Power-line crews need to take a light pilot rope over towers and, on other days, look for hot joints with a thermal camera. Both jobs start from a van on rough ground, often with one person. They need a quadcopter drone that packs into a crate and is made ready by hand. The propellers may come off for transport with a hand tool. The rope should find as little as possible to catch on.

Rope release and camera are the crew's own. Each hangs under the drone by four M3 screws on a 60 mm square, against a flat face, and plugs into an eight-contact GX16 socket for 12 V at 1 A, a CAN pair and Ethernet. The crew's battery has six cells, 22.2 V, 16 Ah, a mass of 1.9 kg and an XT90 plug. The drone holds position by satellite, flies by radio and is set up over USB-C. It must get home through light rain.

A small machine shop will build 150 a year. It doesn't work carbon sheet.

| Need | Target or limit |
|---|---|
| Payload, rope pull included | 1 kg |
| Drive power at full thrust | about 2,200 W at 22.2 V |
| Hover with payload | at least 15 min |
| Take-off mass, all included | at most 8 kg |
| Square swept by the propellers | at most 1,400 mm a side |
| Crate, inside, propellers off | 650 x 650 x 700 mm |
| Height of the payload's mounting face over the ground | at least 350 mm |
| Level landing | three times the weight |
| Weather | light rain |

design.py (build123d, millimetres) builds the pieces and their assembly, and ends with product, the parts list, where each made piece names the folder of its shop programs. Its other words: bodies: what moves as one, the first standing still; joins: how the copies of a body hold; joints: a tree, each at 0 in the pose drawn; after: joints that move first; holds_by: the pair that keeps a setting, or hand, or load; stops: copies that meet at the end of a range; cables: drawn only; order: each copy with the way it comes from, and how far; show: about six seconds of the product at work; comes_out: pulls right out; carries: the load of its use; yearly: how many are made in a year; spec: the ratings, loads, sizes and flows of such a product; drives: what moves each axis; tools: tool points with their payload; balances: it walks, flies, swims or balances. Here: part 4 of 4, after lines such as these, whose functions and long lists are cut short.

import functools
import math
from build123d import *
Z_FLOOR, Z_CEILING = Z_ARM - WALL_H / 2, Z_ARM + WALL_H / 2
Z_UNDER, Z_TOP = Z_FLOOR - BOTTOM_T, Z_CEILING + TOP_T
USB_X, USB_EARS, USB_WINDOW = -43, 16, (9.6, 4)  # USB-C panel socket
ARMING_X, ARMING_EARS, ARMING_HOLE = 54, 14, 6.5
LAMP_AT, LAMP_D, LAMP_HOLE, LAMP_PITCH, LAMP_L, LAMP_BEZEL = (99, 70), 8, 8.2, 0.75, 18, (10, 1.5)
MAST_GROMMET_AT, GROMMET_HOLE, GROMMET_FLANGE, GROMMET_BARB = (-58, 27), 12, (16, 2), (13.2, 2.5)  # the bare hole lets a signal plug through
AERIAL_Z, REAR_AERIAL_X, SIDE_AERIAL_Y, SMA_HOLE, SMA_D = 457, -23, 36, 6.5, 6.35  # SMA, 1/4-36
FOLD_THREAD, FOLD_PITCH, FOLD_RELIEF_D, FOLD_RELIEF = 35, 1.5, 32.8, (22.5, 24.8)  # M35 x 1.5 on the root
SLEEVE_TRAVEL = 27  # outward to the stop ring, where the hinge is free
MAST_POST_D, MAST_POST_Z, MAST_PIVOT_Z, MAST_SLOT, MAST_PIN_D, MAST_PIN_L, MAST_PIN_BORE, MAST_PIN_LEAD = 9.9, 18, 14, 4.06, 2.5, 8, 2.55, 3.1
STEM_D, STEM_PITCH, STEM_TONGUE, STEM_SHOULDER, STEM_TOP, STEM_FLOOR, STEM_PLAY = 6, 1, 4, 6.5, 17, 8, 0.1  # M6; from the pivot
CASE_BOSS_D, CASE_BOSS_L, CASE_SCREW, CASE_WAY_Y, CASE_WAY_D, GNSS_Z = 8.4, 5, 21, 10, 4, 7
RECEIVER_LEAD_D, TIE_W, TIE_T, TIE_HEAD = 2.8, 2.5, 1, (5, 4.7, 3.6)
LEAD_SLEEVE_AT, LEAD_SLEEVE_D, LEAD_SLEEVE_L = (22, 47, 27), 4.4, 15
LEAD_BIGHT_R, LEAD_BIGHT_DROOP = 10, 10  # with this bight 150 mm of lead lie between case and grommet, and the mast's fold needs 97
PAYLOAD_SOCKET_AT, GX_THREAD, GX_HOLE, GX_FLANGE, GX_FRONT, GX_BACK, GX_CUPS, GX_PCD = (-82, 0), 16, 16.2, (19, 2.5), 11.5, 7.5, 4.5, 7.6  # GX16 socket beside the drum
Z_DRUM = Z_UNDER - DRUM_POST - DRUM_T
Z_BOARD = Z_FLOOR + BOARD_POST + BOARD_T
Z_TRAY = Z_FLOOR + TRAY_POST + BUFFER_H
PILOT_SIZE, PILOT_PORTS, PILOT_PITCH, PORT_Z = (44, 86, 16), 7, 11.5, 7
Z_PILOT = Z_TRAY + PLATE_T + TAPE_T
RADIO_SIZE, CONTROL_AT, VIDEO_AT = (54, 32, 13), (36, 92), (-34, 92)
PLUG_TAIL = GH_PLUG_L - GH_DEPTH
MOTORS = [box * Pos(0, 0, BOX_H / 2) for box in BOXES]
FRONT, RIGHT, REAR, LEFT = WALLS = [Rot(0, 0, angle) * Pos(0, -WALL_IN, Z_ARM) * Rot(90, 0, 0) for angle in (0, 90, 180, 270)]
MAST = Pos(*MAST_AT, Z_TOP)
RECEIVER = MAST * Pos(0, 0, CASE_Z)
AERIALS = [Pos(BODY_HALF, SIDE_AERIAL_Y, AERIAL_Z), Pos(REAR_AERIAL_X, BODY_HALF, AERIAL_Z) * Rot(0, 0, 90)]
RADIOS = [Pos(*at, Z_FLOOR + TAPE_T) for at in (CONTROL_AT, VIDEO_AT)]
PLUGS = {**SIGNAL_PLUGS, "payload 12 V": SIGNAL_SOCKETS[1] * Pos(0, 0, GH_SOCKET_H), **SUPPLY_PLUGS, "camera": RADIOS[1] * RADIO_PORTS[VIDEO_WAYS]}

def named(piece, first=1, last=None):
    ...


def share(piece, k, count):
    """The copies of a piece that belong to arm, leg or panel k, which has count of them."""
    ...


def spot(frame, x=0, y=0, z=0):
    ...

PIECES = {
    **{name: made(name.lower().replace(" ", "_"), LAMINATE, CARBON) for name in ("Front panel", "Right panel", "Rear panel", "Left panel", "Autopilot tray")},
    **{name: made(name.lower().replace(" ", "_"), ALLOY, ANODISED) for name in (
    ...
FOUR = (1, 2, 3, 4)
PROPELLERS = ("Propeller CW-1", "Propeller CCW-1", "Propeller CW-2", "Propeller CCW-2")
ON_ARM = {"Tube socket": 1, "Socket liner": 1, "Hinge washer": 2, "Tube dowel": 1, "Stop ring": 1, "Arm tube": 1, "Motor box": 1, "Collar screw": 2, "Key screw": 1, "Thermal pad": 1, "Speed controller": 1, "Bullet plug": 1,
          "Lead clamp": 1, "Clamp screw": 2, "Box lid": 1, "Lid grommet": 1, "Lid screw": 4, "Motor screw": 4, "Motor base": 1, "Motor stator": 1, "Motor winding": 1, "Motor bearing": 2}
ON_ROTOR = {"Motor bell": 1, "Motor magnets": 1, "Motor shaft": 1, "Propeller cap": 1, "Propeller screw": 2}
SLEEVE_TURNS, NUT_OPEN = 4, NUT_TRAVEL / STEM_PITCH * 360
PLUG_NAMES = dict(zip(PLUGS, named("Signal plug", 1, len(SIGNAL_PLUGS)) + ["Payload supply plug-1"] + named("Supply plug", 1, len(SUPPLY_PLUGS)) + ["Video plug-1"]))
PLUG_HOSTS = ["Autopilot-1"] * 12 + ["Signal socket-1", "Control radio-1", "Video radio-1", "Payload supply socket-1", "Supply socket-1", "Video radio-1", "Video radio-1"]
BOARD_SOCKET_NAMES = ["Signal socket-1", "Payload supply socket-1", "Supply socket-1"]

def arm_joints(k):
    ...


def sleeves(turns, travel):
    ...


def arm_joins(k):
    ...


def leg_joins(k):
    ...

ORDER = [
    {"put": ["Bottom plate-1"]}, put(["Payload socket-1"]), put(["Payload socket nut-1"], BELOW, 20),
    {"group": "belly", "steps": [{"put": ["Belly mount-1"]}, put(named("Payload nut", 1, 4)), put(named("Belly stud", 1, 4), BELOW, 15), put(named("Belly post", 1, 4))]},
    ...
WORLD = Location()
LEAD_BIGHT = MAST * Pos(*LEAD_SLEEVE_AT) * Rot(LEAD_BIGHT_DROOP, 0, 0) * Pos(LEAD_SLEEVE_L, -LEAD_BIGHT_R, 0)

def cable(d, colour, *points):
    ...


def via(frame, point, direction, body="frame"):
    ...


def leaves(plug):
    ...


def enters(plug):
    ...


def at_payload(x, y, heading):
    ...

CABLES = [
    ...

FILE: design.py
    cable(1.8, "white", leaves("payload"), via(WORLD, (-66, -4, Z_BOARD + 25), (-1, 0, -0.3)), at_payload(-1, -GX_PCD / 2, -1)),
    cable(3, "blue", at_payload(-1, GX_PCD / 2, 1), via(WORLD, (-76, 15, Z_BOARD + 14), (0.7, 1, 0)), via(WORLD, (-52, 36, Z_BOARD + 12), (1, 0.7, 0)), via(WORLD, (-36, 55, Z_BOARD + 3), (0.25, 1, -0.6)), enters("camera")),
    cable(1.8, "white", leaves("control"), via(WORLD, (52, 52, Z_BOARD + 12), (0.3, 0.6, -1)), enters("control radio")),
    cable(1.8, "white", leaves("video"), via(WORLD, (-36, 44, Z_TRAY + 3), (0, 0.3, -1)), via(WORLD, (-22, 50, Z_BOARD + 6), (1, 0.1, -0.3)), via(WORLD, (-13, 60, Z_BOARD), (0, 1, -0.3)), enters("video radio")),
    cable(2.4, "black", leaves("usb"), via(WORLD, (USB_X, -50, Z_PILOT + 10), (0, -1, 0)), via(FRONT, (USB_X, 0, -16), (0, 0, 1))),
    cable(1.8, "black", leaves("arming"), via(WORLD, (ARMING_X, -55, Z_PILOT + 8), (0, -1, 0)), via(FRONT, (ARMING_X, 0, -16), (0, 0, 1))),
    *[cable(1.2, colour, via(PLUGS["lamp"], (side * 1.25, 0, PLUG_TAIL), (0, 0, 1)), via(WORLD, (52 - side * 1.25, 32, Z_CEILING - 8), (0.3, 1, 0)), via(WORLD, (76, 47 + side * 1.25, Z_CEILING - 8), (1, 0.5, 0)),
            via(WORLD, (LAMP_AT[0] - 6, LAMP_AT[1] + side * 1.25, Z_TOP - LAMP_L - 6), (1, 0, 0)), via(WORLD, (LAMP_AT[0], LAMP_AT[1] + side * 1.25, Z_TOP - LAMP_L), (0, 0, 1))) for side, colour in ((1, "red"), (-1, "black"))],
    cable(RECEIVER_LEAD_D, "black", via(RECEIVER, (0, CASE_WAY_Y, GNSS_Z), (0, 0, -1), "mast"), via(RECEIVER, (0, CASE_WAY_Y, -10), (0, 0, -1), "mast"), via(MAST, (6, 30, 42), (0.35, 0.9, -1)),
          *[via(MAST * Pos(*LEAD_SLEEVE_AT), (x, 0, 0), (1, 0, 0)) for x in (0, LEAD_SLEEVE_L)], *[via(LEAD_BIGHT * Rot(0, 0, -turn), (0, LEAD_BIGHT_R, 0), (1, 0, 0)) for turn in range(45, 181, 45)],
          via(MAST, (26.5, 27, 19), (-1, 0, -1)), via(WORLD, (*MAST_GROMMET_AT, Z_TOP + 3), (0, 0, -1)), via(WORLD, (*MAST_GROMMET_AT, Z_CEILING - 3), (0, 0, -1)),
          via(WORLD, (-69, 25, Z_CEILING - 14), (-1, -0.2, 0)), via(WORLD, (-98, 9, Z_CEILING - 14), (0, -1, 0)), via(WORLD, (-84, -4, Z_CEILING - 14), (1, 0, 0)), enters("receiver")),  # the loop lets the top plate be lifted
    cable(1.8, "brown", via(RADIOS[0], (RADIO_SIZE[0] / 2 + 5, 0, PORT_Z - 1), (1, 0, 0)), via(WORLD, (92, 64, Z_FLOOR + 5), (0.2, -1, 0)), via(AERIALS[0], (-11, 0, 0), (1, 0, 0))),
    cable(1.8, "brown", via(RADIOS[1], (RADIO_SIZE[0] / 2 + 5, 0, PORT_Z - 1), (1, 0, 0)), via(WORLD, (5, 93, Z_FLOOR + 15), (0, 0, 1)), via(WORLD, (-8, 96, Z_FLOOR + 25), (-1, 0, 0)),
          via(WORLD, (REAR_AERIAL_X, 107, Z_FLOOR + 19), (0, 1, -0.7)), via(AERIALS[1], (-11, 0, 0), (1, 0, 0))),
]

product = {
    "name": "Folding stringing and thermal quadcopter",
    "yearly": 150,
    "pieces": PIECES,
    "bodies": {
        "frame": ["Bottom plate-1"],
        **{f"arm {k}": [name for piece, count in ON_ARM.items() for name in share(piece, k, count)] for k in FOUR},
        **{f"sleeve {k}": [f"Lock sleeve-{k}"] for k in FOUR},
        **{f"rotor {k}": [PROPELLERS[k - 1], *[name for piece, count in ON_ROTOR.items() for name in share(piece, k, count)]] for k in FOUR},
        "mast": ["Mast stem-1", "Mast rod-1", "Receiver base-1", "Receiver gasket-1", "Receiver cover-1", "GNSS module-1", "Lead tie-1", *named("Receiver screw", 1, 4)],
        "mast nut": ["Mast nut-1"],
    },
    "joins": [
        *[join for k in FOUR for join in arm_joins(k)], *leg_joins(1), *leg_joins(2),
        ["Grommet-1", "Top plate-1", "snap"], ["Mast pin-1", "Mast foot-1", "press"], ["Mast rod-1", "Mast stem-1", "glue"], ["Mast rod-1", "Receiver base-1", "glue"], ["Receiver gasket-1", "Receiver base-1", "glue"],
        ["Autopilot tape-1", "Autopilot tray-1", "glue"], ["Autopilot-1", "Autopilot tape-1", "glue"], ["Control radio-1", "Radio tape-1", "glue"], ["Video radio-1", "Radio tape-2", "glue"],
        *[[tape, "Bottom plate-1", "glue"] for tape in named("Radio tape", 1, 2)], *[[nut, "Belly mount-1", "press"] for nut in named("Payload nut", 1, 4) + named("Belly stud", 1, 4)],
        ["Front strap-1", "Deck rail-1", "tie"], ["Rear strap-1", "Deck rail-2", "tie"],
        *[[socket, "Power board-1", "solder"] for socket in BOARD_SOCKET_NAMES], *[[plug, host, "press"] for plug, host in zip(PLUG_NAMES.values(), PLUG_HOSTS)],  # the plugs latch
    ],
    "joints": [
        *[joint for k in FOUR for joint in arm_joints(k)],
        {"name": "mast", "type": "hinge", "on": "frame", "moves": "mast", "at": spot(MAST, z=MAST_PIVOT_Z), "axis": [0, -1, 0], "range": [0, 90], "after": {"mast nut": NUT_OPEN}, "holds_by": ["Mast nut-1", "Mast foot-1"]},
        {"name": "mast nut", "type": "screw", "on": "mast", "moves": "mast nut", "at": spot(MAST, z=MAST_PIVOT_Z), "axis": [0, 0, 1], "pitch": STEM_PITCH, "range": [0, NUT_OPEN], "comes_out": True},  # off its thread after ten turns, it slides the rest and stays on the rod
    ],
    "stops": [*[{"joint": f"fold {k}", "at": angle, "between": [f"Tube socket-{k}", f"Fold root-{k}"]} for k in FOUR for angle in (0, 90)],
              *[{"joint": f"sleeve {k}.slide", "at": place, "between": [f"Lock sleeve-{k}", f"{stop}-{k}"]} for k in FOUR for place, stop in ((0, "Tube socket"), (SLEEVE_TRAVEL, "Stop ring"))],
              {"joint": "mast", "at": 90, "between": ["Mast stem-1", "Mast foot-1"]}],
    "drives": [{"joint": f"rotor {k}", "by": [f"Motor stator-{k}", f"Motor magnets-{k}"], "rated": 0.53, "peak": 0.8, "speed": 5300 * 6, "brake": False} for k in FOUR],
    "tools": [{"on": "Belly mount-1", "at": [0, 0, Z_DRUM], "payload_kg": 1}],
    "balances": True,
    "carries": [{"on": named("Deck rail", 1, 2), "newtons": 19}, {"on": ["Belly mount-1"], "newtons": 10}],
    "cables": CABLES,
    "order": ORDER,
    "show": [
        {"move": {f"rotor {k}": 2160 for k in FOUR}, "seconds": 2, "steady": True},
        {"move": sleeves(SLEEVE_TURNS, SLEEVE_TURNS * FOLD_PITCH), "seconds": 0.6},
        {"move": {**sleeves(SLEEVE_TURNS, SLEEVE_TRAVEL), "mast nut": NUT_OPEN}, "seconds": 0.5},
        {"move": {**{f"fold {k}": 90 for k in FOUR}, "mast": 90}, "seconds": 1},
        {"move": {**{f"fold {k}": 0 for k in FOUR}, "mast": 0}, "seconds": 1},
        {"move": {**sleeves(SLEEVE_TURNS, SLEEVE_TURNS * FOLD_PITCH), "mast nut": 0}, "seconds": 0.5},
        {"move": sleeves(0, 0), "seconds": 0.6},
        {"move": {f"rotor {k}": 3600 for k in FOUR}, "seconds": 1.2, "steady": True},
    ],
    "spec": {
        "grams": 4500,
        "volts": 22.2, "watts": 2200,
        "loads": [{"on": f"Box lid-{k}", "newtons": 33, "way": [0, 0, 1], "at": spot(MOTORS[k - 1])} for k in FOUR],  # full thrust
    },
}
